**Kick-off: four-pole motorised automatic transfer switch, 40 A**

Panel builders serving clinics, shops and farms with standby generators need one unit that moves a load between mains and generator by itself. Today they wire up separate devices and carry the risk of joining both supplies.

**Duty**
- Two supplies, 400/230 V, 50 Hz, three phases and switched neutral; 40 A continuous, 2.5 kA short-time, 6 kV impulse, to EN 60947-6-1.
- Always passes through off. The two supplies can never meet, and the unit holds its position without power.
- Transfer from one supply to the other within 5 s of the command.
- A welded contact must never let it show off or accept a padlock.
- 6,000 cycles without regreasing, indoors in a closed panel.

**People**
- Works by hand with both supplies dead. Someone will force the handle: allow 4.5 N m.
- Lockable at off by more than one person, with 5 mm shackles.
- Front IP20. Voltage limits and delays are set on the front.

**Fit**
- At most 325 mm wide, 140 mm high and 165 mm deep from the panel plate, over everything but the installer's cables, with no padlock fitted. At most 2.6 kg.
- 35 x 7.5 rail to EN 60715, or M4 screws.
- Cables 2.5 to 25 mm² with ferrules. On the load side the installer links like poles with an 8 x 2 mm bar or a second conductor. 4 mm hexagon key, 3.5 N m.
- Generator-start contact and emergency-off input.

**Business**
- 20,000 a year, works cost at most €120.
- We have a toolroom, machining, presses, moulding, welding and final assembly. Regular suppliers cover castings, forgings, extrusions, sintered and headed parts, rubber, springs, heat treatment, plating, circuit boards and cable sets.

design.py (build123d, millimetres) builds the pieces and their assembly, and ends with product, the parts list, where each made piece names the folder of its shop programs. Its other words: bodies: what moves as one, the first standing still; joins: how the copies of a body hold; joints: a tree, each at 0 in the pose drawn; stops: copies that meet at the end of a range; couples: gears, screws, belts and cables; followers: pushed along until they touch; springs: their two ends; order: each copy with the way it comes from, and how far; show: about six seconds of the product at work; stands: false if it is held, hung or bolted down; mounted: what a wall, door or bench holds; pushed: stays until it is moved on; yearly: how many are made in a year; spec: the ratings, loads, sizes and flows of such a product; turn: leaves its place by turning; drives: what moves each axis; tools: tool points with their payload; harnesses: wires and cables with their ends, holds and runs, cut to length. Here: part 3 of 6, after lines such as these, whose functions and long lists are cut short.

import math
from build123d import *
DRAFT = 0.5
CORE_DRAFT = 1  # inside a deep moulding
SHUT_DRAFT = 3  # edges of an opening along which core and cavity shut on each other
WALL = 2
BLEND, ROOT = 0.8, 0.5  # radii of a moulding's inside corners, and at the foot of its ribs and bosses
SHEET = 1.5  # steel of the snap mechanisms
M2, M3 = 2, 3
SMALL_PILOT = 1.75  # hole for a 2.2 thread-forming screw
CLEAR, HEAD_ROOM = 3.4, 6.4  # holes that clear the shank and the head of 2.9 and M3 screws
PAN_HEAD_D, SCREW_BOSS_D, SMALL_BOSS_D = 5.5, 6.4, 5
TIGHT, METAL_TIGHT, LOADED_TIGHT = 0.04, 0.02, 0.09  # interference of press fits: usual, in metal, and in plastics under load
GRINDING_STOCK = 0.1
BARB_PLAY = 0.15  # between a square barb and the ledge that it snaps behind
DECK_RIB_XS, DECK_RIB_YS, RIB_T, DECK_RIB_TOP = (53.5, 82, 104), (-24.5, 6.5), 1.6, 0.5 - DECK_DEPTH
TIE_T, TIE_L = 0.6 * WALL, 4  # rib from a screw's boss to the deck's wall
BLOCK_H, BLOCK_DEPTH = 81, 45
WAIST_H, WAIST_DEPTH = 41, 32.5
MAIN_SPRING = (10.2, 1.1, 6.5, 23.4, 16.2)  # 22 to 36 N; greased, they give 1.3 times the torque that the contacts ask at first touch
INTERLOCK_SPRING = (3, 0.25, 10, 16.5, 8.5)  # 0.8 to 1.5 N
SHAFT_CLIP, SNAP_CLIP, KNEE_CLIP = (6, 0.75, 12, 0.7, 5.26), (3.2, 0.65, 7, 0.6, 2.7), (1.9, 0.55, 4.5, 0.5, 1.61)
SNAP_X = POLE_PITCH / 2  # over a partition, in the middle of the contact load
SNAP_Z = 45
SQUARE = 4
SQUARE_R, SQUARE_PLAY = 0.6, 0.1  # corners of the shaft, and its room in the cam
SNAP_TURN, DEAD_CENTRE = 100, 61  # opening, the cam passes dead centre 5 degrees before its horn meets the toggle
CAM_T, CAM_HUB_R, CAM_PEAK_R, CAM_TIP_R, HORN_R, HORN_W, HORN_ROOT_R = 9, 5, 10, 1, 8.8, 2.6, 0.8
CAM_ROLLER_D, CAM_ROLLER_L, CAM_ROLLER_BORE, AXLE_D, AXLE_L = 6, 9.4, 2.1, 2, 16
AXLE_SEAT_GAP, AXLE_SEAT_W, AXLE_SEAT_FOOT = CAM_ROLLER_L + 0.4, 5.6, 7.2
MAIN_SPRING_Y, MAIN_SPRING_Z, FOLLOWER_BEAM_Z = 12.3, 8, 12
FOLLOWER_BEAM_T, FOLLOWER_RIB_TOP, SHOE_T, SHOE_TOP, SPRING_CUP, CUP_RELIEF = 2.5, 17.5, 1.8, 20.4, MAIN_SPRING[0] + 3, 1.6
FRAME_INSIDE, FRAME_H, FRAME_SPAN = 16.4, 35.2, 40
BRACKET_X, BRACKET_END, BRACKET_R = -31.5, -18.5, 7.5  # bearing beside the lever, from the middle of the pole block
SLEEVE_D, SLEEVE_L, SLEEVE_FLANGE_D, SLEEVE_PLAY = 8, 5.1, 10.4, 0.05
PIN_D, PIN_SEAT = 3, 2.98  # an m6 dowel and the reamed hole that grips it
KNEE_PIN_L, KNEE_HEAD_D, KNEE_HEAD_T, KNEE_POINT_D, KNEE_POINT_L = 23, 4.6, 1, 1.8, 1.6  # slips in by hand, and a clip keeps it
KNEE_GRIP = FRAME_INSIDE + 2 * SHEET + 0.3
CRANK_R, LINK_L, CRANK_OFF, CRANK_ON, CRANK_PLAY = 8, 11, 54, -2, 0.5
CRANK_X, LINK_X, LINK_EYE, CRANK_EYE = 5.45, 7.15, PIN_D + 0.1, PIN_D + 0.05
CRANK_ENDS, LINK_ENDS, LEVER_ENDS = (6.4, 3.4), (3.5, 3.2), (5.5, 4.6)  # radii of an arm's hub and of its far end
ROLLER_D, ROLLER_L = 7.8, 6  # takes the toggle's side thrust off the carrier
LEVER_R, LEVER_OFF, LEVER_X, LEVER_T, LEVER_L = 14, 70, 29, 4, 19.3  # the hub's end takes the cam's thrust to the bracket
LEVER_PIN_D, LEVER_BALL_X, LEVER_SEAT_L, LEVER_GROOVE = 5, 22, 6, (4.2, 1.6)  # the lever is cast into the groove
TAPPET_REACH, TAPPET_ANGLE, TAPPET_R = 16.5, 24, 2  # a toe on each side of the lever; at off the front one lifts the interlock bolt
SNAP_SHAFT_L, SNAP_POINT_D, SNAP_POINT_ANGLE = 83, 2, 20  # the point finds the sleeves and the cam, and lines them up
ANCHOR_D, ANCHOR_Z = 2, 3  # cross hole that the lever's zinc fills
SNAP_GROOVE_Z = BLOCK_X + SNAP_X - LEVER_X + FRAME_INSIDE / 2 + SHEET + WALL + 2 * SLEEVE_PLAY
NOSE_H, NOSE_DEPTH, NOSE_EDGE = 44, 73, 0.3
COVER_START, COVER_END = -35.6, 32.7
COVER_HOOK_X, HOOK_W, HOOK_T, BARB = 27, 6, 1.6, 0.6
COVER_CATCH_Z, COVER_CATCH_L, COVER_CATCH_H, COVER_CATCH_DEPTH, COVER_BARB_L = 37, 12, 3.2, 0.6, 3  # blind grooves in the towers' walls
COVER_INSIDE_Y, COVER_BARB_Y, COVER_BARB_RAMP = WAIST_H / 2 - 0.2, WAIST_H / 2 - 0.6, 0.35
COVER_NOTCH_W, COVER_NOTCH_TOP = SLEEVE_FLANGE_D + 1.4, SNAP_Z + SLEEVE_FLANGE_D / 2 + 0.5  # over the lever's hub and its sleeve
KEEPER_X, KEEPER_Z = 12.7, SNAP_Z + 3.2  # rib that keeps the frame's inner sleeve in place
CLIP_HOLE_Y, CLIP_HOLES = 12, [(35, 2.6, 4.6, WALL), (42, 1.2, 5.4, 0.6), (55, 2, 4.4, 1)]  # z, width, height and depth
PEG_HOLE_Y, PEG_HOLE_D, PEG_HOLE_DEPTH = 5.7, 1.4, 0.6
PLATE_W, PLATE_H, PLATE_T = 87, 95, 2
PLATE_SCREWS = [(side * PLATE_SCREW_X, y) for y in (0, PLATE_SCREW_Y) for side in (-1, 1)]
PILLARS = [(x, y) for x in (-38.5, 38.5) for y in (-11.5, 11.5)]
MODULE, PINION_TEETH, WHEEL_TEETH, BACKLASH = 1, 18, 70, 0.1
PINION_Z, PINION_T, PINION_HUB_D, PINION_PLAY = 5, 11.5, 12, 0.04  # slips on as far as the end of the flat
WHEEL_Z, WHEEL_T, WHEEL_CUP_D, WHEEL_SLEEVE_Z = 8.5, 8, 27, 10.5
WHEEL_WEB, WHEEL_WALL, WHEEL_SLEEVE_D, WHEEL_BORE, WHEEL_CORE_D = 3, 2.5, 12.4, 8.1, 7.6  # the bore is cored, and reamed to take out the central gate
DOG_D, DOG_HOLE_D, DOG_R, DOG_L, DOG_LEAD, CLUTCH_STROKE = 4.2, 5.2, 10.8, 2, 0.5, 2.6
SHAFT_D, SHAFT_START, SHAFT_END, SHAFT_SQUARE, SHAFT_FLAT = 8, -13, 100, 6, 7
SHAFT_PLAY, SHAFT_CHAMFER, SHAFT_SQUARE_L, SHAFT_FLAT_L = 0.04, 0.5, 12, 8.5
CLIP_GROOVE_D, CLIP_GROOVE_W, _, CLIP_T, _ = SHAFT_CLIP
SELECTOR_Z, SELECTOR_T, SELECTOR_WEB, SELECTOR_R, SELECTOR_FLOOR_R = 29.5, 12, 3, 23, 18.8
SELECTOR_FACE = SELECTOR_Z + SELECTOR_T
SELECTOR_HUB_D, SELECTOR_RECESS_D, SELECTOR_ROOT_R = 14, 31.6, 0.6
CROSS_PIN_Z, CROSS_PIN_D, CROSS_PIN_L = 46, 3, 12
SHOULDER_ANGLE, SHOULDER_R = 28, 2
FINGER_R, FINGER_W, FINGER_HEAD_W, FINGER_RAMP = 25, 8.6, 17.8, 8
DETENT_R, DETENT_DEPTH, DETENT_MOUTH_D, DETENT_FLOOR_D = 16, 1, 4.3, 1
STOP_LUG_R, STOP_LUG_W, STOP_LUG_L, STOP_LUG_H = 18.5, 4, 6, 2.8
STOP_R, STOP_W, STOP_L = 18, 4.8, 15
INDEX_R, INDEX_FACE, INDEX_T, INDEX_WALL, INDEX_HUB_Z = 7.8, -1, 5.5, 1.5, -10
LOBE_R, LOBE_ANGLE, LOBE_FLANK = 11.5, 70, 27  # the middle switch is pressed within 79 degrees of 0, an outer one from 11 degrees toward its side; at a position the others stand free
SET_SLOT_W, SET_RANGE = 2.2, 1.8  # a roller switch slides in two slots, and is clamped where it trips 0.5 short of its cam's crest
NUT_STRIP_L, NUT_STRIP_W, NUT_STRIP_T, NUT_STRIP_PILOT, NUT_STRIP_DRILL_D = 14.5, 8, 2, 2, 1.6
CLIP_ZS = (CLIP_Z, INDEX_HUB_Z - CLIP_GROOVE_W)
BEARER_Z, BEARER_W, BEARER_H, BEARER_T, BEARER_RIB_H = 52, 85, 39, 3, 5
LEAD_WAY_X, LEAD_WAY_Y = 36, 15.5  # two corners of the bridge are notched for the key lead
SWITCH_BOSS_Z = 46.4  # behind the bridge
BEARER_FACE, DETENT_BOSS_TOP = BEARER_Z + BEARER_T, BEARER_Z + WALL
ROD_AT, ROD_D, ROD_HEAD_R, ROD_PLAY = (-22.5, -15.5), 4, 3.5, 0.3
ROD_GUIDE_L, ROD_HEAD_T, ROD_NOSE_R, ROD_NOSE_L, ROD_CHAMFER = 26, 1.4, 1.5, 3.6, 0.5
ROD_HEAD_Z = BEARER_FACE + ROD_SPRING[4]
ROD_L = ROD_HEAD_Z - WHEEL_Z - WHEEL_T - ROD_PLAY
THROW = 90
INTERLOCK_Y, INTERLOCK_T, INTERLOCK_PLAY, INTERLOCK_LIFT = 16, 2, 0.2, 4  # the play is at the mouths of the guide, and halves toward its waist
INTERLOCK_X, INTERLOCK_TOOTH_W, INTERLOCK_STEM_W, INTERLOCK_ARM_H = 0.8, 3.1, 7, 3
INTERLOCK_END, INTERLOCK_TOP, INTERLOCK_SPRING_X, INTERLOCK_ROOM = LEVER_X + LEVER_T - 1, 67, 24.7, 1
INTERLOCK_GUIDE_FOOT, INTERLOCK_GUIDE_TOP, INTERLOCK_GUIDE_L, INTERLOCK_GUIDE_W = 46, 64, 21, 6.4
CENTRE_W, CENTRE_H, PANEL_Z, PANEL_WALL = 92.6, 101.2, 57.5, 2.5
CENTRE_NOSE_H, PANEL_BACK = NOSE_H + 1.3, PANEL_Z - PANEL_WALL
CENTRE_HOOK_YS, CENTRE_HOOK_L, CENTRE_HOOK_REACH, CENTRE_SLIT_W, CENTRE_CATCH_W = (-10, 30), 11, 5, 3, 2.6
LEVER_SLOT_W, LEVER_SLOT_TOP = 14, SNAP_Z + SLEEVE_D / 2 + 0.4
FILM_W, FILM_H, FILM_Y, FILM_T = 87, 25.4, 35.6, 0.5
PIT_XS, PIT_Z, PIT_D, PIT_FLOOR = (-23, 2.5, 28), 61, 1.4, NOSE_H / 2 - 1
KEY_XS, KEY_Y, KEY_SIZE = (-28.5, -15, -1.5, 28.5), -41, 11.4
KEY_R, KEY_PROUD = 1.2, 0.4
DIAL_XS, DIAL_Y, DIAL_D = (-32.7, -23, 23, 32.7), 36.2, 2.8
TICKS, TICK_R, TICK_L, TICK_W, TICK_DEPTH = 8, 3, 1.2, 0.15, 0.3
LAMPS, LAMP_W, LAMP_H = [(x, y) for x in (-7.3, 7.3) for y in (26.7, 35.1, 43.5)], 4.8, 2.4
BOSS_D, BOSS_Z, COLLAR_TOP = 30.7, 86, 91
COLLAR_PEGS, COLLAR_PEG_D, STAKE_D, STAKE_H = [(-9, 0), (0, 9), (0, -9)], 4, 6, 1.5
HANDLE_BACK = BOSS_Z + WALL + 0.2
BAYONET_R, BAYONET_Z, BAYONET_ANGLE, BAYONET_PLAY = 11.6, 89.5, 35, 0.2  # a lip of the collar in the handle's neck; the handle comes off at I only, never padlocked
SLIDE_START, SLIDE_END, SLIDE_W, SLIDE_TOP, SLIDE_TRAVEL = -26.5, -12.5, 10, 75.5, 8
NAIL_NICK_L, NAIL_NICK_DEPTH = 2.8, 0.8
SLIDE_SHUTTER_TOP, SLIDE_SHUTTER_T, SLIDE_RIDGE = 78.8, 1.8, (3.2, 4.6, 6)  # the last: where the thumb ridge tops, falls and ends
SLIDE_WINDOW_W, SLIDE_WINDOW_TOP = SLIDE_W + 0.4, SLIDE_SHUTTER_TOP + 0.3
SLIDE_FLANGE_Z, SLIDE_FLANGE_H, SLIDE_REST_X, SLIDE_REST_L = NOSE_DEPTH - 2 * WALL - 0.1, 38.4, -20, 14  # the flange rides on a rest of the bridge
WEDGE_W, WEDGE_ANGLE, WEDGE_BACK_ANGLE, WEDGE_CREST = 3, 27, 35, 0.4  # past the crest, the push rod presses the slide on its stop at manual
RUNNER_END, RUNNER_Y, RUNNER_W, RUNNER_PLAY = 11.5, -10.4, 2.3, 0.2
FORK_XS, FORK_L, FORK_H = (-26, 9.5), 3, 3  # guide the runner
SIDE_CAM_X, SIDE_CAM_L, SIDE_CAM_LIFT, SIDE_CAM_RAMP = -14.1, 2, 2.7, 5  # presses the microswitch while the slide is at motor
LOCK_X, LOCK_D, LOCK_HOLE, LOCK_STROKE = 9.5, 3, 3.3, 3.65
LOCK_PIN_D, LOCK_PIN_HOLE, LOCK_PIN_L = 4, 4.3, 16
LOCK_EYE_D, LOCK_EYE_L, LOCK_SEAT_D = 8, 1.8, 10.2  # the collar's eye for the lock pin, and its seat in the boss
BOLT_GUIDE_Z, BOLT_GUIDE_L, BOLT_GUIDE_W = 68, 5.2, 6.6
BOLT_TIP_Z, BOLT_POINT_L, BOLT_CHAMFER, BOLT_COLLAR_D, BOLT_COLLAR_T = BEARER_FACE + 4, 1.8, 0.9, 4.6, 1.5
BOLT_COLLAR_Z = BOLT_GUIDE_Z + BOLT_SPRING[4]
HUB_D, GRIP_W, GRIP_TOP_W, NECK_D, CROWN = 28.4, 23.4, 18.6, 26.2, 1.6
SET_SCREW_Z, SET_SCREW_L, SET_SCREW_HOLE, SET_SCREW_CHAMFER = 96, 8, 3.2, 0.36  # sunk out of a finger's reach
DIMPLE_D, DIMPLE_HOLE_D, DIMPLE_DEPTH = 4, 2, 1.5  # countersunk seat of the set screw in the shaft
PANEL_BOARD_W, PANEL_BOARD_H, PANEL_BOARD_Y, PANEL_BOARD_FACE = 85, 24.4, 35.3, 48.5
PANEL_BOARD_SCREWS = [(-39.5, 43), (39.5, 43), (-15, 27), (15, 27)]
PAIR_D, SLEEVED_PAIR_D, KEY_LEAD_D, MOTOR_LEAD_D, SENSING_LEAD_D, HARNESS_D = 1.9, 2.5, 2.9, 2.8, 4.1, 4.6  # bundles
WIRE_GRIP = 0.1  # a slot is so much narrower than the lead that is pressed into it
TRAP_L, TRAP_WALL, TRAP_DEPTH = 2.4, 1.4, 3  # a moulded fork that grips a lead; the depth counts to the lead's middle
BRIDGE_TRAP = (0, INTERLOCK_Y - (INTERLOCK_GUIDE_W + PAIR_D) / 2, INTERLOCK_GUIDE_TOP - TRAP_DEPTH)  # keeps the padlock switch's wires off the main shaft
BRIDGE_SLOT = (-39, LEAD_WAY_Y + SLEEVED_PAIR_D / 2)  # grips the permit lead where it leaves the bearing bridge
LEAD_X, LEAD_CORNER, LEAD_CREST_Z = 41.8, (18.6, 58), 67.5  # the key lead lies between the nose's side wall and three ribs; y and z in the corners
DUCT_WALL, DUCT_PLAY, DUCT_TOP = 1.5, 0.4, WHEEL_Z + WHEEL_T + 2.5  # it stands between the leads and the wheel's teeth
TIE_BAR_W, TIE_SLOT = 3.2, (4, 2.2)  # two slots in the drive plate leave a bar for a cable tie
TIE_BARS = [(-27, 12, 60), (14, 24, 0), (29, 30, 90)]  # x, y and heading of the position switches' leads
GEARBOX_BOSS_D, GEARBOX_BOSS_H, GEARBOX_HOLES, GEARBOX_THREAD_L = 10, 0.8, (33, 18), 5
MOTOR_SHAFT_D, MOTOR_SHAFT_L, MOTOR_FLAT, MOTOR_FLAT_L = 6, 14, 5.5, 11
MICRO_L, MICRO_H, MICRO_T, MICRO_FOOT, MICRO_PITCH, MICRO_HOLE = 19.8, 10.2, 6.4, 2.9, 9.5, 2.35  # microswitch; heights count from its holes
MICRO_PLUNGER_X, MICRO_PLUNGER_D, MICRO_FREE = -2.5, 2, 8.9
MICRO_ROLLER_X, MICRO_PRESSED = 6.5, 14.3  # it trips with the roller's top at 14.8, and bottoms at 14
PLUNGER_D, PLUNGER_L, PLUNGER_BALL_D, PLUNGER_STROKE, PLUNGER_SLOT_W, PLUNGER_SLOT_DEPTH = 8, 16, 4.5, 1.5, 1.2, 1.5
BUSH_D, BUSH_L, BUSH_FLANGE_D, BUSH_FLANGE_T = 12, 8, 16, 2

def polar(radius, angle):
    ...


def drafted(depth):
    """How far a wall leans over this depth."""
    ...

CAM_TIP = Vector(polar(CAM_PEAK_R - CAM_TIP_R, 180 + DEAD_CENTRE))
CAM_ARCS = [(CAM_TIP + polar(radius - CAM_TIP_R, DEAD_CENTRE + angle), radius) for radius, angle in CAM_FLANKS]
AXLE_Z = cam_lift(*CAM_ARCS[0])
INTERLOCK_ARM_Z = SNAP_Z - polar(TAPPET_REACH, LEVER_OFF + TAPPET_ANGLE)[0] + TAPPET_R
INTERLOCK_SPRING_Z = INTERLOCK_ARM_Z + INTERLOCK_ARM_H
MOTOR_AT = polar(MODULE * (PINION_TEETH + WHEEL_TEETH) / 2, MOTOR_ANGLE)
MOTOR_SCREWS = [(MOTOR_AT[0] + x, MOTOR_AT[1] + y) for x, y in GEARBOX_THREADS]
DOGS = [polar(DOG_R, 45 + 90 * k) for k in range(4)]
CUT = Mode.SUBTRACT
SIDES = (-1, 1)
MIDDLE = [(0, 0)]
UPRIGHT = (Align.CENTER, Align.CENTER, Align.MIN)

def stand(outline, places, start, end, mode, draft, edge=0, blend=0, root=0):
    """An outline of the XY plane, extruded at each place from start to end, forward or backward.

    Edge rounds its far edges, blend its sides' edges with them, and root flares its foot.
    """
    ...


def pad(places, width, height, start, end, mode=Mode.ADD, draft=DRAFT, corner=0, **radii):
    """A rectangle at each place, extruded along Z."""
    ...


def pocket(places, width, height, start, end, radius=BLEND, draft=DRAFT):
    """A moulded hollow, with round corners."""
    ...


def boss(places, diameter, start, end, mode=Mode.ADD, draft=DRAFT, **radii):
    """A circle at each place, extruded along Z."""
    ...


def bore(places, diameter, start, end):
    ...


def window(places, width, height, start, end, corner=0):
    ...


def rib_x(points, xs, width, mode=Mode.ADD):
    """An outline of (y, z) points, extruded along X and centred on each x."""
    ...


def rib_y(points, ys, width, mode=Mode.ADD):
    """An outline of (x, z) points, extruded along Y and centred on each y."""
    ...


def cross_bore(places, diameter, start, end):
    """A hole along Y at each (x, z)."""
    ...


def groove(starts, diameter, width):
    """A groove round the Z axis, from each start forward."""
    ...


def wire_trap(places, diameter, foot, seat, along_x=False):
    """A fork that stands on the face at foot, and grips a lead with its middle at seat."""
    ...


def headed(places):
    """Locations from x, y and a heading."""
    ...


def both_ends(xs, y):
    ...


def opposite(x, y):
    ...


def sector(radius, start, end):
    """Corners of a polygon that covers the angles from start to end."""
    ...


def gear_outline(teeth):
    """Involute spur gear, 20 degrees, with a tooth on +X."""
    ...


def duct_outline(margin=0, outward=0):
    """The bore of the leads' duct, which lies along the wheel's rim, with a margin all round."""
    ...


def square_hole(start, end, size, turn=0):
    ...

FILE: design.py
def bracket_outline(length):
    """The bracket's eye, and the flanks that run from it to the full width; so long below the shaft."""
    shoulder = (FRAME_H / 2, WAIST_DEPTH + 3 * SHEET - SNAP_Z)
    with BuildSketch() as outline:
        with BuildLine():
            angle = math.degrees(math.atan2(shoulder[1], shoulder[0]) + math.acos(BRACKET_R / math.hypot(*shoulder)))
            eye = CenterArc((0, 0), BRACKET_R, angle, 180 - 2 * angle)
            Polyline(eye @ 1, (-shoulder[0], shoulder[1]), (-shoulder[0], -length), (shoulder[0], -length), shoulder, eye @ 0)
        make_face()
        Circle(SLEEVE_D / 2 + SLEEVE_PLAY, mode=CUT)
    return outline.sketch


def make_snap_cam():
    with BuildPart() as cam:
        with BuildSketch() as outline:
            for (centre, radius), mode in zip(CAM_ARCS, (Mode.ADD, Mode.INTERSECT)):
                with Locations(centre):
                    Circle(radius, mode=mode)
            fillet(outline.vertices(), CAM_TIP_R)
            Circle(CAM_HUB_R)
            for angle, way in ((CRANK_OFF, -1), (CRANK_ON + SNAP_TURN, 1)):  # the opening and the closing horn
                with Locations(Rot(0, 0, angle) * Pos(HORN_R / 2, way * (PIN_D + HORN_W) / 2)):
                    RectangleRounded(HORN_R, HORN_W, HORN_ROOT_R)
            fillet([v for v in outline.vertices() if abs(Vector(v).length - CAM_HUB_R) < 0.01 and Vector(v).dot(CAM_TIP) < 0], HORN_ROOT_R)
        extrude(amount=CAM_T / 2, both=True)
        square_hole(-CAM_T / 2, CAM_T / 2, SQUARE + SQUARE_PLAY, LEVER_OFF)
    return cam.part


def make_snap_shaft():
    with BuildPart() as shaft:
        pad(MIDDLE, SQUARE, SQUARE, 0, SNAP_SHAFT_L, draft=0, corner=SQUARE_R)
        Cone(SNAP_POINT_D / 2 + SNAP_SHAFT_L * math.tan(math.radians(SNAP_POINT_ANGLE)), SNAP_POINT_D / 2, SNAP_SHAFT_L, align=UPRIGHT, mode=Mode.INTERSECT)
        groove([SNAP_GROOVE_Z], *SNAP_CLIP[:2])  # DIN 6799
        cross_bore([(0, ANCHOR_Z)], ANCHOR_D, -SQUARE, SQUARE)
    return shaft.part


def make_knee_pin():
    with BuildPart() as pin:
        with BuildSketch(Plane.XZ):
            Polygon((0, 0), (PIN_D / 2, 0), (PIN_D / 2, KNEE_PIN_L - KNEE_POINT_L), (KNEE_POINT_D / 2, KNEE_PIN_L), (0, KNEE_PIN_L), align=None)
        revolve(axis=Axis.Z)
        boss(MIDDLE, KNEE_HEAD_D, 0, -KNEE_HEAD_T, draft=0)
        groove([KNEE_GRIP], *KNEE_CLIP[:2])  # DIN 6799
    return pin.part


def make_shaft_sleeve():
    with BuildPart() as sleeve:
        boss(MIDDLE, SLEEVE_D - SLEEVE_PLAY, 0, -SLEEVE_L, draft=0)
        chamfer(sleeve.edges().sort_by(Axis.Z)[0], 0.3)
        boss(MIDDLE, SLEEVE_FLANGE_D, 0, WALL, draft=0)
        square_hole(-SLEEVE_L, WALL, SQUARE - LOADED_TIGHT)
    return sleeve.part


def arm_outline(length, hub_r, end_r):
    """A hub at the origin and a round end on +X, with straight flanks."""
    flank = math.degrees(math.acos((hub_r - end_r) / length))
    end = Vector(length, 0)
    with BuildSketch() as outline:
        Circle(hub_r)
        with Locations(end):
            Circle(end_r)
        Polygon(polar(hub_r, -flank), end + polar(end_r, -flank), end + polar(end_r, flank), polar(hub_r, flank), align=None)
    return outline.sketch


def make_toggle_crank():
    with BuildPart() as crank:
        extrude(arm_outline(CRANK_R, *CRANK_ENDS), amount=SHEET / 2, both=True)
        bore(MIDDLE, SLEEVE_D + 2 * SLEEVE_PLAY, -SHEET, SHEET)
        bore([(CRANK_R, 0)], CRANK_EYE, -SHEET, SHEET)
    return crank.part

def make_toggle_link():
    with BuildPart() as link:
        extrude(arm_outline(LINK_L, *LINK_ENDS), amount=SHEET / 2, both=True)
        bore(MIDDLE, LINK_EYE, -SHEET, SHEET)
        bore([(LINK_L, 0)], PIN_SEAT, -SHEET, SHEET)
    return link.part


def make_guide_roller():
    with BuildPart() as roller:
        Cylinder(ROLLER_D / 2, ROLLER_L)
        Hole(PIN_D / 2 + 0.1)
    return roller.part


def make_cam_follower():
    beam, face, back = FOLLOWER_BEAM_Z, FOLLOWER_BEAM_Z + FOLLOWER_BEAM_T, MAIN_SPRING_Z - SHEET
    width, length, cup = FRAME_INSIDE - 0.3, FRAME_H + 0.3, MAIN_SPRING_Y - SPRING_CUP / 2
    relief = [(cup, back), (cup + CUP_RELIEF, back), (cup, back + CUP_RELIEF)]
    with BuildPart() as follower:
        pad(MIDDLE, width, length + 1, beam, FOLLOWER_RIB_TOP)
        pocket(MIDDLE, width - 2 * SHOE_T, length + 4 * SHOE_T, FOLLOWER_RIB_TOP, face)
        for end in (back, SHOE_TOP):  # shoes on the edges of the cheeks
            pad(opposite(0, (length + SHOE_T) / 2), FRAME_INSIDE + 2 * SHEET, SHOE_T, beam, end)
        pad(opposite(0, MAIN_SPRING_Y), SPRING_CUP, SPRING_CUP, beam, back, corner=BLEND)
        for up in SIDES:  # the cups clear the cam's tip
            rib_x([(up * y, z) for y, z in relief[::up]], [0], SPRING_CUP, CUT)
        pad(opposite((width + AXLE_SEAT_GAP) / 4, 0), (width - AXLE_SEAT_GAP) / 2, AXLE_SEAT_W, beam, AXLE_SEAT_FOOT)
        with BuildSketch(Plane.YZ):  # the cam presses the axle into its seats
            with Locations((0, (AXLE_Z + back) / 2)):
                SlotCenterToCenter(AXLE_Z - back, AXLE_D - TIGHT, rotation=90)
        extrude(amount=width / 2, both=True, mode=CUT)
        boss(opposite(0, MAIN_SPRING_Y), MAIN_SPRING[0] + 0.5, face, MAIN_SPRING_Z, CUT)
    return follower.part


def make_cam_roller():
    with BuildPart() as roller:
        Cylinder(CAM_ROLLER_D / 2, CAM_ROLLER_L)
        Hole(CAM_ROLLER_BORE / 2)
    return roller.part


def lever_inserts():
    """The snap shaft and the lever's pin, as they stand in its die."""
    return [make_snap_shaft(), Pos(LEVER_R, 0, LEVER_BALL_X - LEVER_X) * make_lever_pin()]


def make_switch_lever():
    inserts, (along, across) = lever_inserts(), polar(TAPPET_REACH, TAPPET_ANGLE)
    with BuildPart() as lever:
        extrude(arm_outline(LEVER_R, *LEVER_ENDS), amount=LEVER_T, taper=1)
        with BuildSketch():
            with Locations((along, 0)):
                SlotCenterToCenter(2 * across, 2 * TAPPET_R, rotation=90)
        extrude(amount=LEVER_T, taper=1)
        boss(MIDDLE, SLEEVE_D + 0.4, LEVER_T, LEVER_L, draft=1, root=BLEND)
        boss([(LEVER_R, 0)], 2 * LEVER_ENDS[1] - 0.4, LEVER_T, LEVER_SEAT_L, draft=1)
        add(inserts, mode=CUT)
    return lever.part


def make_lever_pin():
    radius, length = LEVER_PIN_D / 2, LEVER_X + LEVER_SEAT_L - LEVER_BALL_X
    with BuildPart() as pin:
        with BuildSketch(Plane.XZ):
            with BuildLine():
                Polyline((radius, 0), (radius, length), (0, length), (0, -radius))
                CenterArc((0, 0), radius, 270, 90)
            make_face()
        revolve(axis=Axis.Z)
        groove([length - (LEVER_SEAT_L + LEVER_GROOVE[1]) / 2], *LEVER_GROOVE)
    return pin.part


def cover_notch(mode):
    pad([(COVER_START, 0)], 4 * WALL, COVER_NOTCH_W, BLOCK_DEPTH, COVER_NOTCH_TOP, mode, SHUT_DRAFT, edge=BLEND)


def make_side_cover():
    length, keeper = COVER_END - COVER_START, SNAP_X - KEEPER_X
    outer, tip = COVER_INSIDE_Y, COVER_CATCH_Z - COVER_BARB_L
    with BuildPart() as cover:
        pad([(COVER_END, 0)], 2 * length, NOSE_H + 0.5, BLOCK_DEPTH, NOSE_DEPTH, edge=NOSE_EDGE)
        for left, right in ((COVER_START + WALL, keeper - TIE_T / 2), (keeper + TIE_T / 2, COVER_END + WALL)):  # hollow on both sides of the sleeve's keeper
            pocket([((left + right) / 2, 0)], right - left, 2 * outer, BLOCK_DEPTH, NOSE_DEPTH - WALL)
        pad([(keeper, 0)], 3 * WALL, 2 * outer, BLOCK_DEPTH, KEEPER_Z, CUT)
        split(bisect_by=Plane.YZ.offset(COVER_END), keep=Keep.BOTTOM)
        cover_notch(CUT)
        pad(both_ends((-COVER_HOOK_X, COVER_HOOK_X), outer - HOOK_T / 2), HOOK_W + 0.6, HOOK_T + 0.6, NOSE_DEPTH - WALL, tip, root=ROOT)  # hooks
        # The barbs hold by a ramp of 60 degrees, so that a screwdriver levers the cover off
        barb = [(COVER_BARB_Y, tip), (outer + BARB + 0.1, COVER_CATCH_Z - COVER_BARB_RAMP), (outer + 0.1, COVER_CATCH_Z), (COVER_BARB_Y, COVER_CATCH_Z)]
        for up in (1, -1):
            rib_x([(up * y, z) for y, z in barb[::up]], (-COVER_HOOK_X, COVER_HOOK_X), HOOK_W - 0.6)
    return cover.part


def make_end_plate():
    """Drawn flat, with X along the depth."""
    half = [(WAIST_DEPTH + 0.1, WAIST_H / 2 - 0.3), (BLOCK_DEPTH, WAIST_H / 2 - 0.2), (BLOCK_DEPTH, NOSE_H / 2 + 0.25), (NOSE_DEPTH, NOSE_H / 2)]
    with BuildPart() as plate:
        with BuildSketch() as outline:
            Polygon(*[(x, -y) for x, y in half], *reversed(half), align=None)
            corners = outline.vertices().group_by(Axis.X)
            fillet(corners[0] + corners[-1], ROOT)
        extrude(amount=WALL)
        pad([(NOSE_DEPTH - WALL - 0.1 - RIB_T / 2, 0)], RIB_T, NOSE_H - 2 * (WALL + BLEND), 0, -RIB_T, corner=ROOT)  # locates in the cover
        # Openings for an auxiliary contact block
        window([(SNAP_Z, 0)], SQUARE + 0.4, SQUARE + 0.4, 0, WALL, corner=0.3)
        for z, width, height, depth in CLIP_HOLES:
            window(both_ends([z], CLIP_HOLE_Y), width, height, WALL - depth, WALL, corner=0.3)
        bore(both_ends([SNAP_Z], PEG_HOLE_Y), PEG_HOLE_D, WALL - PEG_HOLE_DEPTH, WALL)
    return plate.part


# Drive

def index_switch_places():
    """The microswitches of I, 0 and II behind the drive plate, with their rollers on the index cam."""
    return [Rot(0, 0, 180 + turn) * Pos(MICRO_ROLLER_X, -LOBE_R - MICRO_PRESSED) * Rot(0, 180, 0) for turn in (THROW, 0, -THROW)]


def switch_holes(place):
    return [tuple((place * Pos(way * MICRO_PITCH / 2, 0)).position)[:2] for way in (-1, 1)]


def lock_switch_place():
    return Pos(LOCK_X + 0.55 + MICRO_FREE, -MICRO_PLUNGER_X, BEARER_FACE) * Rot(0, 0, 90)


def manual_switch_place():
    return Pos(SIDE_CAM_X - MICRO_ROLLER_X, RUNNER_Y + RUNNER_W / 2 + SIDE_CAM_LIFT + MICRO_PRESSED, BEARER_FACE + MICRO_T) * Rot(180, 0, 0)


def setting_slots(switches, start, end):
    """Two slots for each roller switch, toward its cam."""
    with BuildSketch(Plane.XY.offset(start)) as slots:
        for place in switches:
            with Locations(*switch_holes(place)):
                SlotCenterToCenter(SET_RANGE, SET_SLOT_W, rotation=place.y_axis.angle_between(Axis.X))
    extrude(slots.sketch, amount=end - start, mode=CUT)


def make_drive_plate():
    with BuildPart() as plate:
        pad(MIDDLE, PLATE_W, PLATE_H, 0, PLATE_T, draft=0, corner=3)
        bore(MIDDLE, BUSH_D - METAL_TIGHT, 0, PLATE_T)
        bore([MOTOR_AT], GEARBOX_BOSS_D + 0.2, 0, PLATE_T)
        bore(MOTOR_SCREWS + PLATE_SCREWS + PILLARS, CLEAR, 0, PLATE_T)
        setting_slots(index_switch_places(), 0, PLATE_T)
        extrude(duct_outline(DUCT_WALL + DUCT_PLAY), amount=PLATE_T, mode=CUT)
        with BuildSketch():
            with Locations(*headed(TIE_BARS)):
                with Locations(*opposite(0, (TIE_BAR_W + TIE_SLOT[1]) / 2)):
                    RectangleRounded(*TIE_SLOT, BLEND)
        extrude(amount=PLATE_T, mode=CUT)
    return plate.part


def make_bearing_bridge():
    switch_screws, seat_top = switch_holes(lock_switch_place()), BEARER_Z + BUSH_L - BUSH_FLANGE_T
    towers, stems, arms = [[(side * x, INTERLOCK_Y) for side in SIDES] for x in (INTERLOCK_SPRING_X, INTERLOCK_X + INTERLOCK_STEM_W / 2, (INTERLOCK_X + INTERLOCK_END) / 2)]
    spring_top, slot_w = INTERLOCK_SPRING_Z + INTERLOCK_SPRING[4], INTERLOCK_T + 2 * INTERLOCK_PLAY
    prongs = [(x, RUNNER_Y + up * (RUNNER_W + RIB_T) / 2) for x in FORK_XS for up in SIDES]
    edge, rib_end = BEARER_H / 2 - RIB_T, LEAD_WAY_X - 1
    with BuildPart() as bridge:
        pad(MIDDLE, BEARER_W, BEARER_H, BEARER_Z, BEARER_FACE, draft=0, corner=3)
        window(both_ends([BEARER_W / 2], BEARER_H / 2), BEARER_W - 2 * LEAD_WAY_X, BEARER_H - 2 * LEAD_WAY_Y, BEARER_Z, BEARER_FACE, corner=WALL)
        pad([(0, (BEARER_H - RIB_T) / 2)], 2 * rib_end, RIB_T, BEARER_FACE, BEARER_FACE + BEARER_RIB_H)
        pad([((PLUNGER_D + rib_end) / 2, -edge)], rib_end - PLUNGER_D, RIB_T, BEARER_FACE, BEARER_FACE + BEARER_RIB_H, root=ROOT)
        boss(MIDDLE, BUSH_D + 2 * WALL + 0.4, BEARER_FACE, seat_top, root=ROOT)
        boss([(0, -DETENT_R)], PLUNGER_D + 2 * WALL + 1.4, DETENT_BOSS_TOP, SELECTOR_FACE + 2)
        boss([ROD_AT], ROD_D + 2 * RIB_T, BEARER_Z, BEARER_FACE - ROD_GUIDE_L, root=0.3)
        boss(switch_screws, SMALL_BOSS_D, BEARER_Z, SWITCH_BOSS_Z, root=ROOT)
        pad([(side * STOP_R, 0.15 - (STOP_LUG_W + STOP_L) / 2) for side in SIDES], STOP_W, STOP_L, BEARER_Z, SELECTOR_FACE + SELECTOR_ROOT_R, corner=BLEND, root=2 * BLEND)  # stops at I and II
        # Forks, rest and stop of the slide latch
        pad(prongs, FORK_L, RIB_T, BEARER_FACE, BEARER_FACE + FORK_H)
        pad([(SLIDE_REST_X, (BEARER_H - RIB_T) / 2)], SLIDE_REST_L, RIB_T, BEARER_FACE, SLIDE_FLANGE_Z - RUNNER_PLAY)
        pad([(RUNNER_END + SLIDE_TRAVEL + WALL / 2 - 0.1, RUNNER_Y)], WALL, 2 * WALL, BEARER_FACE, BEARER_FACE + FORK_H)
        # Guide of the lock bolt, open toward its microswitch
        pad([(LOCK_X + WALL - BOLT_GUIDE_L / 2, 0)], BOLT_GUIDE_L, BOLT_GUIDE_W, BEARER_FACE, BOLT_GUIDE_Z, corner=BLEND)
        boss([(LOCK_X, 0)], LOCK_D + 0.35, BOLT_GUIDE_Z, BEARER_FACE, CUT)
        pad([(LOCK_X + WALL, 0)], LOCK_D, MICRO_PLUNGER_D + 0.6, BOLT_GUIDE_Z, BEARER_FACE, CUT)
        # Guide of the interlock bolts, and towers for their springs
        for end in (INTERLOCK_GUIDE_FOOT, INTERLOCK_GUIDE_TOP):
            pad([(0, INTERLOCK_Y)], INTERLOCK_GUIDE_L, INTERLOCK_GUIDE_W, DETENT_BOSS_TOP, end, corner=BLEND)
        for end in (SWITCH_BOSS_Z, spring_top + TIE_T):
            boss(towers, INTERLOCK_SPRING[0] + 2 * RIB_T, DETENT_BOSS_TOP, end)
        for end in (INTERLOCK_GUIDE_FOOT, INTERLOCK_GUIDE_TOP):
            pad(stems, INTERLOCK_STEM_W + 2 * INTERLOCK_PLAY, slot_w, end, DETENT_BOSS_TOP, CUT)
        pad(arms, INTERLOCK_END - INTERLOCK_X + 2 * INTERLOCK_PLAY, slot_w, INTERLOCK_GUIDE_FOOT, BEARER_Z + INTERLOCK_ROOM, CUT)
        boss(towers, INTERLOCK_SPRING[0] + 0.5, SWITCH_BOSS_Z, spring_top, CUT)
        bore(MIDDLE, BUSH_D - LOADED_TIGHT, BEARER_Z, seat_top)
        bore([(0, -DETENT_R)], PLUNGER_D, SELECTOR_FACE, BEARER_FACE)  # M8
        for end in (BEARER_FACE, BEARER_FACE - ROD_GUIDE_L):
            boss([ROD_AT], ROD_D + 0.4, end, BEARER_FACE - ROD_GUIDE_L / 2, CUT)
        bore(switch_screws, SMALL_PILOT, SWITCH_BOSS_Z + 1.4, BEARER_FACE)
        setting_slots([manual_switch_place()], BEARER_Z, BEARER_FACE)
        bore(PILLARS, CLEAR, BEARER_Z, BEARER_FACE)
        # A fork and a slot grip the permit lead
        wire_trap([BRIDGE_TRAP[:2]], PAIR_D, BEARER_FACE, BRIDGE_TRAP[2], along_x=True)
        window([(BRIDGE_SLOT[0], BEARER_H / 2)], SLEEVED_PAIR_D - WIRE_GRIP, BEARER_H - 2 * LEAD_WAY_Y, BEARER_Z, BEARER_FACE, corner=BLEND)
    return bridge.part


def make_interlock_bolt():
    """Drawn flat, with Y along the depth: a stem, a tooth for the stop lug, and an arm that lies on the lever's toe."""
    tooth, stem, tip = INTERLOCK_X + INTERLOCK_TOOTH_W, INTERLOCK_X + INTERLOCK_STEM_W, SELECTOR_FACE + INTERLOCK_LIFT
    with BuildPart() as bolt:
        with BuildSketch() as blank:
            Polygon((INTERLOCK_X, tip), (tooth, tip), (tooth, INTERLOCK_ARM_Z), (INTERLOCK_END, INTERLOCK_ARM_Z), (INTERLOCK_END, INTERLOCK_SPRING_Z),
                    (stem, INTERLOCK_SPRING_Z), (stem, INTERLOCK_TOP), (INTERLOCK_X, INTERLOCK_TOP), align=None)
            fillet(blank.vertices(), ROOT)
        extrude(amount=INTERLOCK_T / 2, both=True)
    return bolt.part


def make_nut_strip():
    with BuildPart() as strip:
        pad(MIDDLE, NUT_STRIP_L, NUT_STRIP_W, 0, NUT_STRIP_T, draft=0, corner=1.5)
        bore(opposite(MICRO_PITCH / 2, 0), M2, 0, NUT_STRIP_T)
        bore(MIDDLE, NUT_STRIP_PILOT, 0, NUT_STRIP_T)
    return strip.part


def make_main_shaft():
    with BuildPart() as shaft:
        boss(MIDDLE, SHAFT_D - SHAFT_PLAY, SHAFT_START, SHAFT_END, draft=0)
        chamfer(shaft.edges().filter_by(GeomType.CIRCLE), SHAFT_CHAMFER)
        groove(CLIP_ZS, CLIP_GROOVE_D, CLIP_GROOVE_W)  # DIN 6799
        with BuildSketch(Plane.XY.offset(SHAFT_END)):  # square of the handle
            Circle(SHAFT_D)
            Rectangle(SHAFT_SQUARE, SHAFT_SQUARE, mode=CUT)
        extrude(amount=-SHAFT_SQUARE_L, mode=CUT)
        window([(SHAFT_FLAT, 0)], SHAFT_D, SHAFT_D, SHAFT_START, SHAFT_START + SHAFT_FLAT_L)  # flat of the index cam
        with Locations(Location((0, 0, CROSS_PIN_Z), (0, 90, 0))):
            Cylinder(CROSS_PIN_D / 2, SHAFT_D, mode=CUT)
        with Locations(Plane((0, -SHAFT_SQUARE / 2, SET_SCREW_Z), z_dir=(0, -1, 0))):
            CounterSinkHole(DIMPLE_HOLE_D / 2, DIMPLE_D / 2, DIMPLE_DEPTH, 90)
    return shaft.part


def make_selector_cam(finished=True):
    """Its rim bars a lever that is off; its finger closes one switch, and a shoulder opens it again."""
    shoulders = (SHOULDER_ANGLE, 180 - SHOULDER_ANGLE)
    flank = [(FINGER_W / 2, SELECTOR_Z), (FINGER_W / 2, SELECTOR_FACE - FINGER_RAMP), (FINGER_HEAD_W / 2, SELECTOR_FACE)]
    with BuildPart() as cam:
        with BuildSketch(Plane.XY.offset(SELECTOR_Z)):
            Circle(SELECTOR_R)
            Polygon(*sector(SELECTOR_R, *shoulders), align=None, mode=CUT)
            with Locations(*[polar(SELECTOR_R - SHOULDER_R, angle) for angle in shoulders]):
                Circle(SHOULDER_R)
            for angle in shoulders:
                Rectangle(SELECTOR_R - SHOULDER_R, 2 * SHOULDER_R, rotation=angle, align=(Align.MIN, Align.CENTER))
            Circle(SELECTOR_FLOOR_R)
        extrude(amount=SELECTOR_T)
        rib_y([*flank, *[(-x, z) for x, z in reversed(flank)]], [FINGER_R / 2], FINGER_R)
        rising = cam.edges().filter_by_position(Axis.Z, SELECTOR_Z + 1, SELECTOR_FACE - 1)
        fillet([edge for edge in rising if abs(math.hypot(edge.center().X, edge.center().Y) - SELECTOR_FLOOR_R) < 0.01], SELECTOR_ROOT_R)
        boss(MIDDLE, SELECTOR_RECESS_D, SELECTOR_Z, SELECTOR_FACE - SELECTOR_WEB, CUT, draft=0, edge=SELECTOR_ROOT_R)
        boss(MIDDLE, SELECTOR_HUB_D, SELECTOR_FACE, BEARER_Z - BUSH_FLANGE_T - 0.2, draft=0, root=SELECTOR_ROOT_R)
        pad([(0, STOP_LUG_R)], STOP_LUG_W, STOP_LUG_L, SELECTOR_FACE, SELECTOR_FACE + STOP_LUG_H, draft=6, corner=1, root=SELECTOR_ROOT_R)
        bore(MIDDLE, SHAFT_D if finished else SHAFT_D - 2 * GRINDING_STOCK, SELECTOR_Z, BEARER_Z)
        bore(DOGS, DOG_HOLE_D, SELECTOR_Z, SELECTOR_FACE)
        with Locations(*[(*polar(DETENT_R, 270 + way * THROW), SELECTOR_FACE) for way in (-1, 0, 1)]):
            Cone(DETENT_FLOOR_D / 2, DETENT_MOUTH_D / 2, DETENT_DEPTH + 0.15, align=(Align.CENTER, Align.CENTER, Align.MAX), mode=CUT)
        if finished:
            with Locations(Location((0, 0, CROSS_PIN_Z), (0, 90, 0))):
                Cylinder(CROSS_PIN_D / 2, SELECTOR_HUB_D, mode=CUT)
    return cam.part


def make_clutch_wheel(finished=True):
    face, top = WHEEL_Z + WHEEL_T, SELECTOR_FACE - SELECTOR_WEB
    with BuildPart() as wheel:
        extrude(Plane.XY.offset(WHEEL_Z) * gear_outline(WHEEL_TEETH), amount=WHEEL_T, dir=(0, 0, 1))
        boss(MIDDLE, MODULE * (WHEEL_TEETH - 2.5) - 2 * WHEEL_WEB, WHEEL_Z, face - WHEEL_WEB, CUT, edge=BLEND)
        boss(MIDDLE, WHEEL_CUP_D, face, top, root=2 * BLEND)
        boss(MIDDLE, WHEEL_CUP_D - 2 * WHEEL_WALL, face - WHEEL_WEB, top - WHEEL_WEB, CUT, edge=BLEND)
        boss(MIDDLE, WHEEL_SLEEVE_D, top - WHEEL_WEB, WHEEL_SLEEVE_Z, root=ROOT)
        boss(DOGS, DOG_D, top, top + DOG_L, draft=0)
        chamfer(wheel.edges().group_by(Axis.Z)[-1], DOG_LEAD)
        boss(MIDDLE, WHEEL_CORE_D, WHEEL_SLEEVE_Z, top, CUT)
        if finished:
            bore(MIDDLE, WHEEL_BORE, WHEEL_SLEEVE_Z, top)
    return wheel.part


def make_pinion():
    with BuildPart() as pinion:
        extrude(gear_outline(PINION_TEETH), amount=PINION_T, dir=(0, 0, 1))
        boss(MIDDLE, PINION_HUB_D, 0, MOTOR_SHAFT_L - MOTOR_FLAT_L - PINION_Z, draft=12)
        with BuildSketch():
            Circle((MOTOR_SHAFT_D + PINION_PLAY) / 2)
            with Locations((MOTOR_FLAT + PINION_PLAY / 2, 0)):
                Rectangle(MOTOR_SHAFT_D, MOTOR_SHAFT_D, mode=CUT)
        extrude(amount=PINION_T, both=True, mode=CUT)
    return pinion.part


def index_outline(base_r, lobe_r):
    """A base circle and one wide lobe with straight flanks, seen from behind with the lobe downward."""
    flank = LOBE_ANGLE + LOBE_FLANK
    with BuildSketch() as outline:
        with BuildLine():
            lobe = CenterArc((0, 0), lobe_r, 270 - LOBE_ANGLE, 2 * LOBE_ANGLE)
            base = CenterArc((0, 0), base_r, flank - 90, 360 - 2 * flank)
            Line(lobe @ 1, base @ 0)
            Line(base @ 1, lobe @ 0)
        make_face()
        fillet(outline.vertices().group_by(Axis.Y)[0], BLEND)
    return outline.sketch


def make_index_cam():
    back = INDEX_FACE - INDEX_T
    with BuildPart() as cam:
        stand(index_outline(INDEX_R, LOBE_R), MIDDLE, INDEX_FACE, back, Mode.ADD, DRAFT)
        stand(index_outline(INDEX_R - INDEX_WALL, LOBE_R - INDEX_WALL), MIDDLE, INDEX_FACE, back + WALL, CUT, DRAFT, edge=ROOT)
        boss(MIDDLE, SHAFT_D + 2 * WALL + 0.4, back, INDEX_HUB_Z, root=BLEND)
        with BuildSketch():
            Circle((SHAFT_D - SHAFT_PLAY - LOADED_TIGHT) / 2)
            with Locations((SHAFT_FLAT, 0)):
                Rectangle(SHAFT_D, SHAFT_D, mode=CUT)
        extrude(amount=SHAFT_START, mode=CUT)
    return cam.part


def make_push_rod():
    with BuildPart() as rod:
        boss(MIDDLE, ROD_D, 0, -ROD_L, draft=0)
        chamfer(rod.edges().sort_by(Axis.Z)[0], ROD_CHAMFER)
        boss(MIDDLE, 2 * ROD_HEAD_R, 0, ROD_HEAD_T, draft=0)
        boss(MIDDLE, 2 * ROD_NOSE_R, ROD_HEAD_T, ROD_NOSE_L - ROD_NOSE_R, draft=0)
        with Locations((0, 0, ROD_NOSE_L - ROD_NOSE_R)):
            Sphere(ROD_NOSE_R)
    return rod.part

def make_slide_latch():
    under, left = SLIDE_FLANGE_Z + WALL, SLIDE_START - SLIDE_TRAVEL - 1
    back, foot, (rod_x, rod_y) = SLIDE_FLANGE_Z, BEARER_FACE + RUNNER_PLAY, ROD_AT
    knob, front, shutter = [((SLIDE_START + SLIDE_END) / 2, 0)], SLIDE_SHUTTER_TOP, SLIDE_END - SLIDE_SHUTTER_T
    ridge = [(SLIDE_START + x, z) for x, z in zip(SLIDE_RIDGE, (SLIDE_TOP, SLIDE_TOP, NOSE_DEPTH))]
    slope, back_slope, half_back = [math.tan(math.radians(angle)) for angle in (WEDGE_ANGLE, WEDGE_BACK_ANGLE, WEDGE_BACK_ANGLE / 2)]
    seat, rest, lift = rod_x - SLIDE_TRAVEL, ROD_HEAD_Z + ROD_NOSE_L, ROD_PLAY + CLUTCH_STROKE + WEDGE_CREST
    past, crest = ROD_NOSE_R * half_back + WEDGE_CREST / back_slope, rest - lift
    wedge = [(rod_x + WALL, rest), (seat + past + lift / slope, rest), (seat + past, crest), (seat - WALL, crest + (past + WALL) * back_slope)]
    side, top, end = RUNNER_W / 2, RUNNER_W / 2 + SIDE_CAM_LIFT, SIDE_CAM_X + SIDE_CAM_L / 2
    with BuildSketch() as runner:  # with its side cam, seen from behind
        Polygon((left, side), (left, -side), (end - SIDE_CAM_L - SIDE_CAM_RAMP, -side), (end - SIDE_CAM_L, -top), (end, -top), (end, -side), (RUNNER_END, -side), (RUNNER_END, side), align=None)
    with BuildPart() as latch:
        # Knob: a thumb ridge, and a shutter for the window in the boss
        pad(knob, SLIDE_END - SLIDE_START, SLIDE_W, under, front, draft=SHUT_DRAFT)
        rib_y([(SLIDE_START, NOSE_DEPTH), *ridge, (shutter, NOSE_DEPTH), (shutter + 0.1, front), (SLIDE_START, front)], [0], SLIDE_W, CUT)
        # The wedge, flange and runner
        pad([((seat + rod_x) / 2, rod_y)], SLIDE_TRAVEL + 2 * WALL, WEDGE_W, back, crest)
        rib_y([(seat - WALL, foot), (rod_x + WALL, foot), *wedge], [rod_y], WEDGE_W, CUT)
        pad([((left + SLIDE_END) / 2, 0)], SLIDE_END - left, SLIDE_FLANGE_H, under, back, draft=0, corner=BLEND)
        pocket(knob, SLIDE_END - SLIDE_START - 2 * SLIDE_SHUTTER_T, SLIDE_W - 2 * SLIDE_SHUTTER_T, back, NOSE_DEPTH - SLIDE_SHUTTER_T)
        stand(runner.sketch, [(0, RUNNER_Y)], back, foot, Mode.ADD, DRAFT)
    return latch.part


def make_lock_bolt():
    with BuildPart() as bolt:
        boss(MIDDLE, LOCK_D, BOLT_TIP_Z + BOLT_POINT_L, HANDLE_BACK, draft=0)
        chamfer(bolt.edges().sort_by(Axis.Z)[-1], BOLT_CHAMFER)
        with Locations((0, 0, BOLT_TIP_Z)):
            Cone(0.4, LOCK_D / 2, BOLT_POINT_L, align=UPRIGHT)
        boss(MIDDLE, BOLT_COLLAR_D, BOLT_COLLAR_Z, BOLT_COLLAR_Z + BOLT_COLLAR_T, draft=0)
    return bolt.part


# Centre housing and controls

def slide_window(mode):
    length = SLIDE_END + SLIDE_TRAVEL - SLIDE_START
    pad([(SLIDE_START + length / 2, 0)], length, SLIDE_WINDOW_W, NOSE_DEPTH - WALL, SLIDE_WINDOW_TOP, mode, SHUT_DRAFT)


def side_slots(mode):
    """In the centre housing's side walls: a slot for each lever, and slits that free the hooks."""
    side = CENTRE_W / 2 - WALL
    slits = [(way * side, y + up * (HOOK_W + CENTRE_SLIT_W) / 2) for way in SIDES for y in CENTRE_HOOK_YS for up in SIDES]
    pad(opposite(side, 0), 6 * WALL, LEVER_SLOT_W, 0, LEVER_SLOT_TOP, mode, SHUT_DRAFT, edge=1.5)
    pad([(x, y) for x, y in slits if abs(y) > LEVER_SLOT_W / 2], 4 * WALL, CENTRE_SLIT_W, 0, CENTRE_HOOK_L, mode, SHUT_DRAFT, edge=BLEND)


def make_centre_housing():
    side, boss_back, rib_at = CENTRE_W / 2 - WALL, BOSS_Z - WALL, LEAD_X - (KEY_LEAD_D - WIRE_GRIP + TRAP_WALL) / 2
    board_posts = [(x, up * y) for x, y in PANEL_BOARD_SCREWS for up in SIDES]
    barb, neck, ledge = CENTRE_W / 2, CENTRE_W / 2 - BARB - 0.1, -WALL - BARB_PLAY
    hook = [(side, 0), (side, -CENTRE_HOOK_REACH), (neck - 0.3, -CENTRE_HOOK_REACH), (barb, -WALL - BARB), (barb, ledge), (neck, ledge), (neck, 0)]
    with BuildPart() as housing:
        pad(MIDDLE, CENTRE_W, CENTRE_H, 0, PANEL_Z, edge=1)
        pad(MIDDLE, CENTRE_W, CENTRE_NOSE_H, 0, NOSE_DEPTH, edge=NOSE_EDGE)
        pad(MIDDLE, CENTRE_W - 2.5 * WALL, CENTRE_NOSE_H - 2 * drafted(PANEL_Z), PANEL_Z, PANEL_Z + WALL, root=BLEND)  # the nose blends into the panels
        boss(MIDDLE, BOSS_D, NOSE_DEPTH, BOSS_Z, root=BLEND)
        for height, ceiling in ((CENTRE_H - 2 * WALL, PANEL_BACK), (CENTRE_NOSE_H + 1 - 2 * WALL, NOSE_DEPTH - WALL)):
            pocket(MIDDLE, 2 * side, height, 0, ceiling, draft=CORE_DRAFT)
        boss(MIDDLE, BOSS_D - 2 * WALL, NOSE_DEPTH - WALL, boss_back, CUT, edge=ROOT)
        boss([(LOCK_X, 0)], BOLT_COLLAR_D + 1, boss_back, BOLT_COLLAR_Z + BOLT_COLLAR_T + 0.3)  # guide of the lock bolt
        boss([(LOCK_X, 0)], LOCK_SEAT_D, boss_back, BOSS_Z - LOCK_EYE_L - RIB_T)
        bore(COLLAR_PEGS, COLLAR_PEG_D + 0.15, boss_back, BOSS_Z)
        bore([(LOCK_X, 0)], LOCK_HOLE, NOSE_DEPTH, BOSS_Z)
        bore([(LOCK_X, 0)], LOCK_EYE_D + 0.15, BOSS_Z - LOCK_EYE_L - 0.1, BOSS_Z)
        bore(MIDDLE, SHAFT_D + 0.4, boss_back, BOSS_Z)
        # Window of the slide latch
        slide_window(CUT)
        window([(SLIDE_START, 0)], 2 * NAIL_NICK_L, SLIDE_W, NOSE_DEPTH - NAIL_NICK_DEPTH, NOSE_DEPTH)
        # Panels
        window(opposite(0, FILM_Y), FILM_W + 0.4, FILM_H + 0.4, PANEL_Z - FILM_T, PANEL_Z + BLEND, corner=1.2)
        window([(x, KEY_Y) for x in KEY_XS], KEY_SIZE + 0.4, KEY_SIZE + 0.4, PANEL_BACK, PANEL_Z, corner=KEY_R + 0.2)
        window(LAMPS, LAMP_W - TIGHT, LAMP_H - TIGHT, PANEL_BACK, PANEL_Z)
        bore([(x, DIAL_Y) for x in DIAL_XS], DIAL_D + 0.4, PANEL_BACK, PANEL_Z)
        boss(board_posts, SMALL_BOSS_D, PANEL_BACK, PANEL_BOARD_FACE, root=ROOT)
        bore(board_posts, SMALL_PILOT, PANEL_BOARD_FACE, PANEL_BACK)
        for ribs, seat in ((both_ends([rib_at], LEAD_CORNER[0]), LEAD_CORNER[1]), ([(rib_at, 0)], LEAD_CREST_Z)):  # grip the key lead
            pad(ribs, TRAP_WALL, 2 * TRAP_L, NOSE_DEPTH - WALL, seat - TRAP_L, root=ROOT)
        cross_bore([(x, PIT_Z) for x in PIT_XS], PIT_D, PIT_FLOOR, CENTRE_NOSE_H / 2)
        # Slots for the levers, and hooks into the deck
        side_slots(CUT)
        for way in SIDES:
            rib_y([(way * x, z) for x, z in hook[::way]], CENTRE_HOOK_YS, HOOK_W)
    return housing.part


def bayonet(inside, outside, start, end, middle, half_angle, mode):
    """Part of a ring round the main shaft, between two radii and two depths."""
    with BuildSketch(Plane.XZ.rotated((0, 0, middle - half_angle))) as section:
        Polygon((inside, start), (outside, start), (outside, end), (inside, end), align=None)
    revolve(section.sketch, Axis.Z, 2 * half_angle, mode=mode)


def make_hub_collar(staked=True):
    """Heat-staked to the boss. It carries the handle's neck and the ticks of I, 0 and II; its floor takes the lock pin at 0 only."""
    rim, neck, floor, inside = BOSS_D / 2 - 0.15, NECK_D / 2 + 0.2, BOSS_Z + WALL, BOSS_Z - WALL
    with BuildPart() as collar:
        with BuildSketch(Plane.XZ):
            Polygon((0, BOSS_Z), (rim, BOSS_Z), (rim - 0.1, floor), (neck + 1, COLLAR_TOP), (neck + 0.05, COLLAR_TOP), (neck, floor), (0, floor), align=None)
        revolve(axis=Axis.Z)
        with BuildSketch(Plane.XY.offset(floor - 0.5)):
            with PolarLocations(rim, 3, 0, 3 * THROW):
                Rectangle(1, 1.6)
        extrude(amount=COLLAR_TOP - floor, mode=CUT)
        bayonet(BAYONET_R + BAYONET_PLAY, neck + 0.5, BAYONET_Z + BAYONET_PLAY, COLLAR_TOP, 180, BAYONET_ANGLE, Mode.ADD)
        bayonet(BAYONET_R + BAYONET_PLAY, neck + 0.1, BOSS_Z, BAYONET_Z + BAYONET_PLAY, 180, BAYONET_ANGLE, CUT)  # for the steel under the lip
        boss(COLLAR_PEGS, COLLAR_PEG_D, BOSS_Z, inside, draft=0)
        end_d = STAKE_D if staked else COLLAR_PEG_D
        boss(COLLAR_PEGS, end_d, inside, inside - STAKE_H * (STAKE_D / end_d) ** 2, draft=0)
        bore(MIDDLE, SHAFT_D + 0.4, BOSS_Z, floor)
        boss([(LOCK_X, 0)], LOCK_EYE_D, BOSS_Z, BOSS_Z - LOCK_EYE_L)
        bore([(LOCK_X, 0)], LOCK_PIN_HOLE, BOSS_Z - LOCK_EYE_L, floor)
    return collar.part


def make_mimic_film():
    with BuildPart() as film:
        pad([(0, FILM_Y)], FILM_W, FILM_H, 0, FILM_T, draft=0, corner=1)
        window(LAMPS, LAMP_W + 0.2, LAMP_H + 0.2, 0, FILM_T)
        bore([(x, DIAL_Y) for x in DIAL_XS], DIAL_D + 0.6, 0, FILM_T)
        with BuildSketch(Plane.XY.offset(FILM_T)):  # ticks of the dials
            with Locations(*[(x, DIAL_Y) for x in DIAL_XS]):
                with PolarLocations(TICK_R, TICKS):
                    Rectangle(TICK_L, TICK_W)
        extrude(amount=-TICK_DEPTH, mode=CUT)
    return film.part


def make_key_film():
    with BuildPart() as film:
        pad([(0, -FILM_Y)], FILM_W, FILM_H, 0, FILM_T, draft=0, corner=1)
        window([(x, KEY_Y) for x in KEY_XS], KEY_SIZE + 0.6, KEY_SIZE + 0.6, 0, FILM_T, corner=1.5)
    return film.part
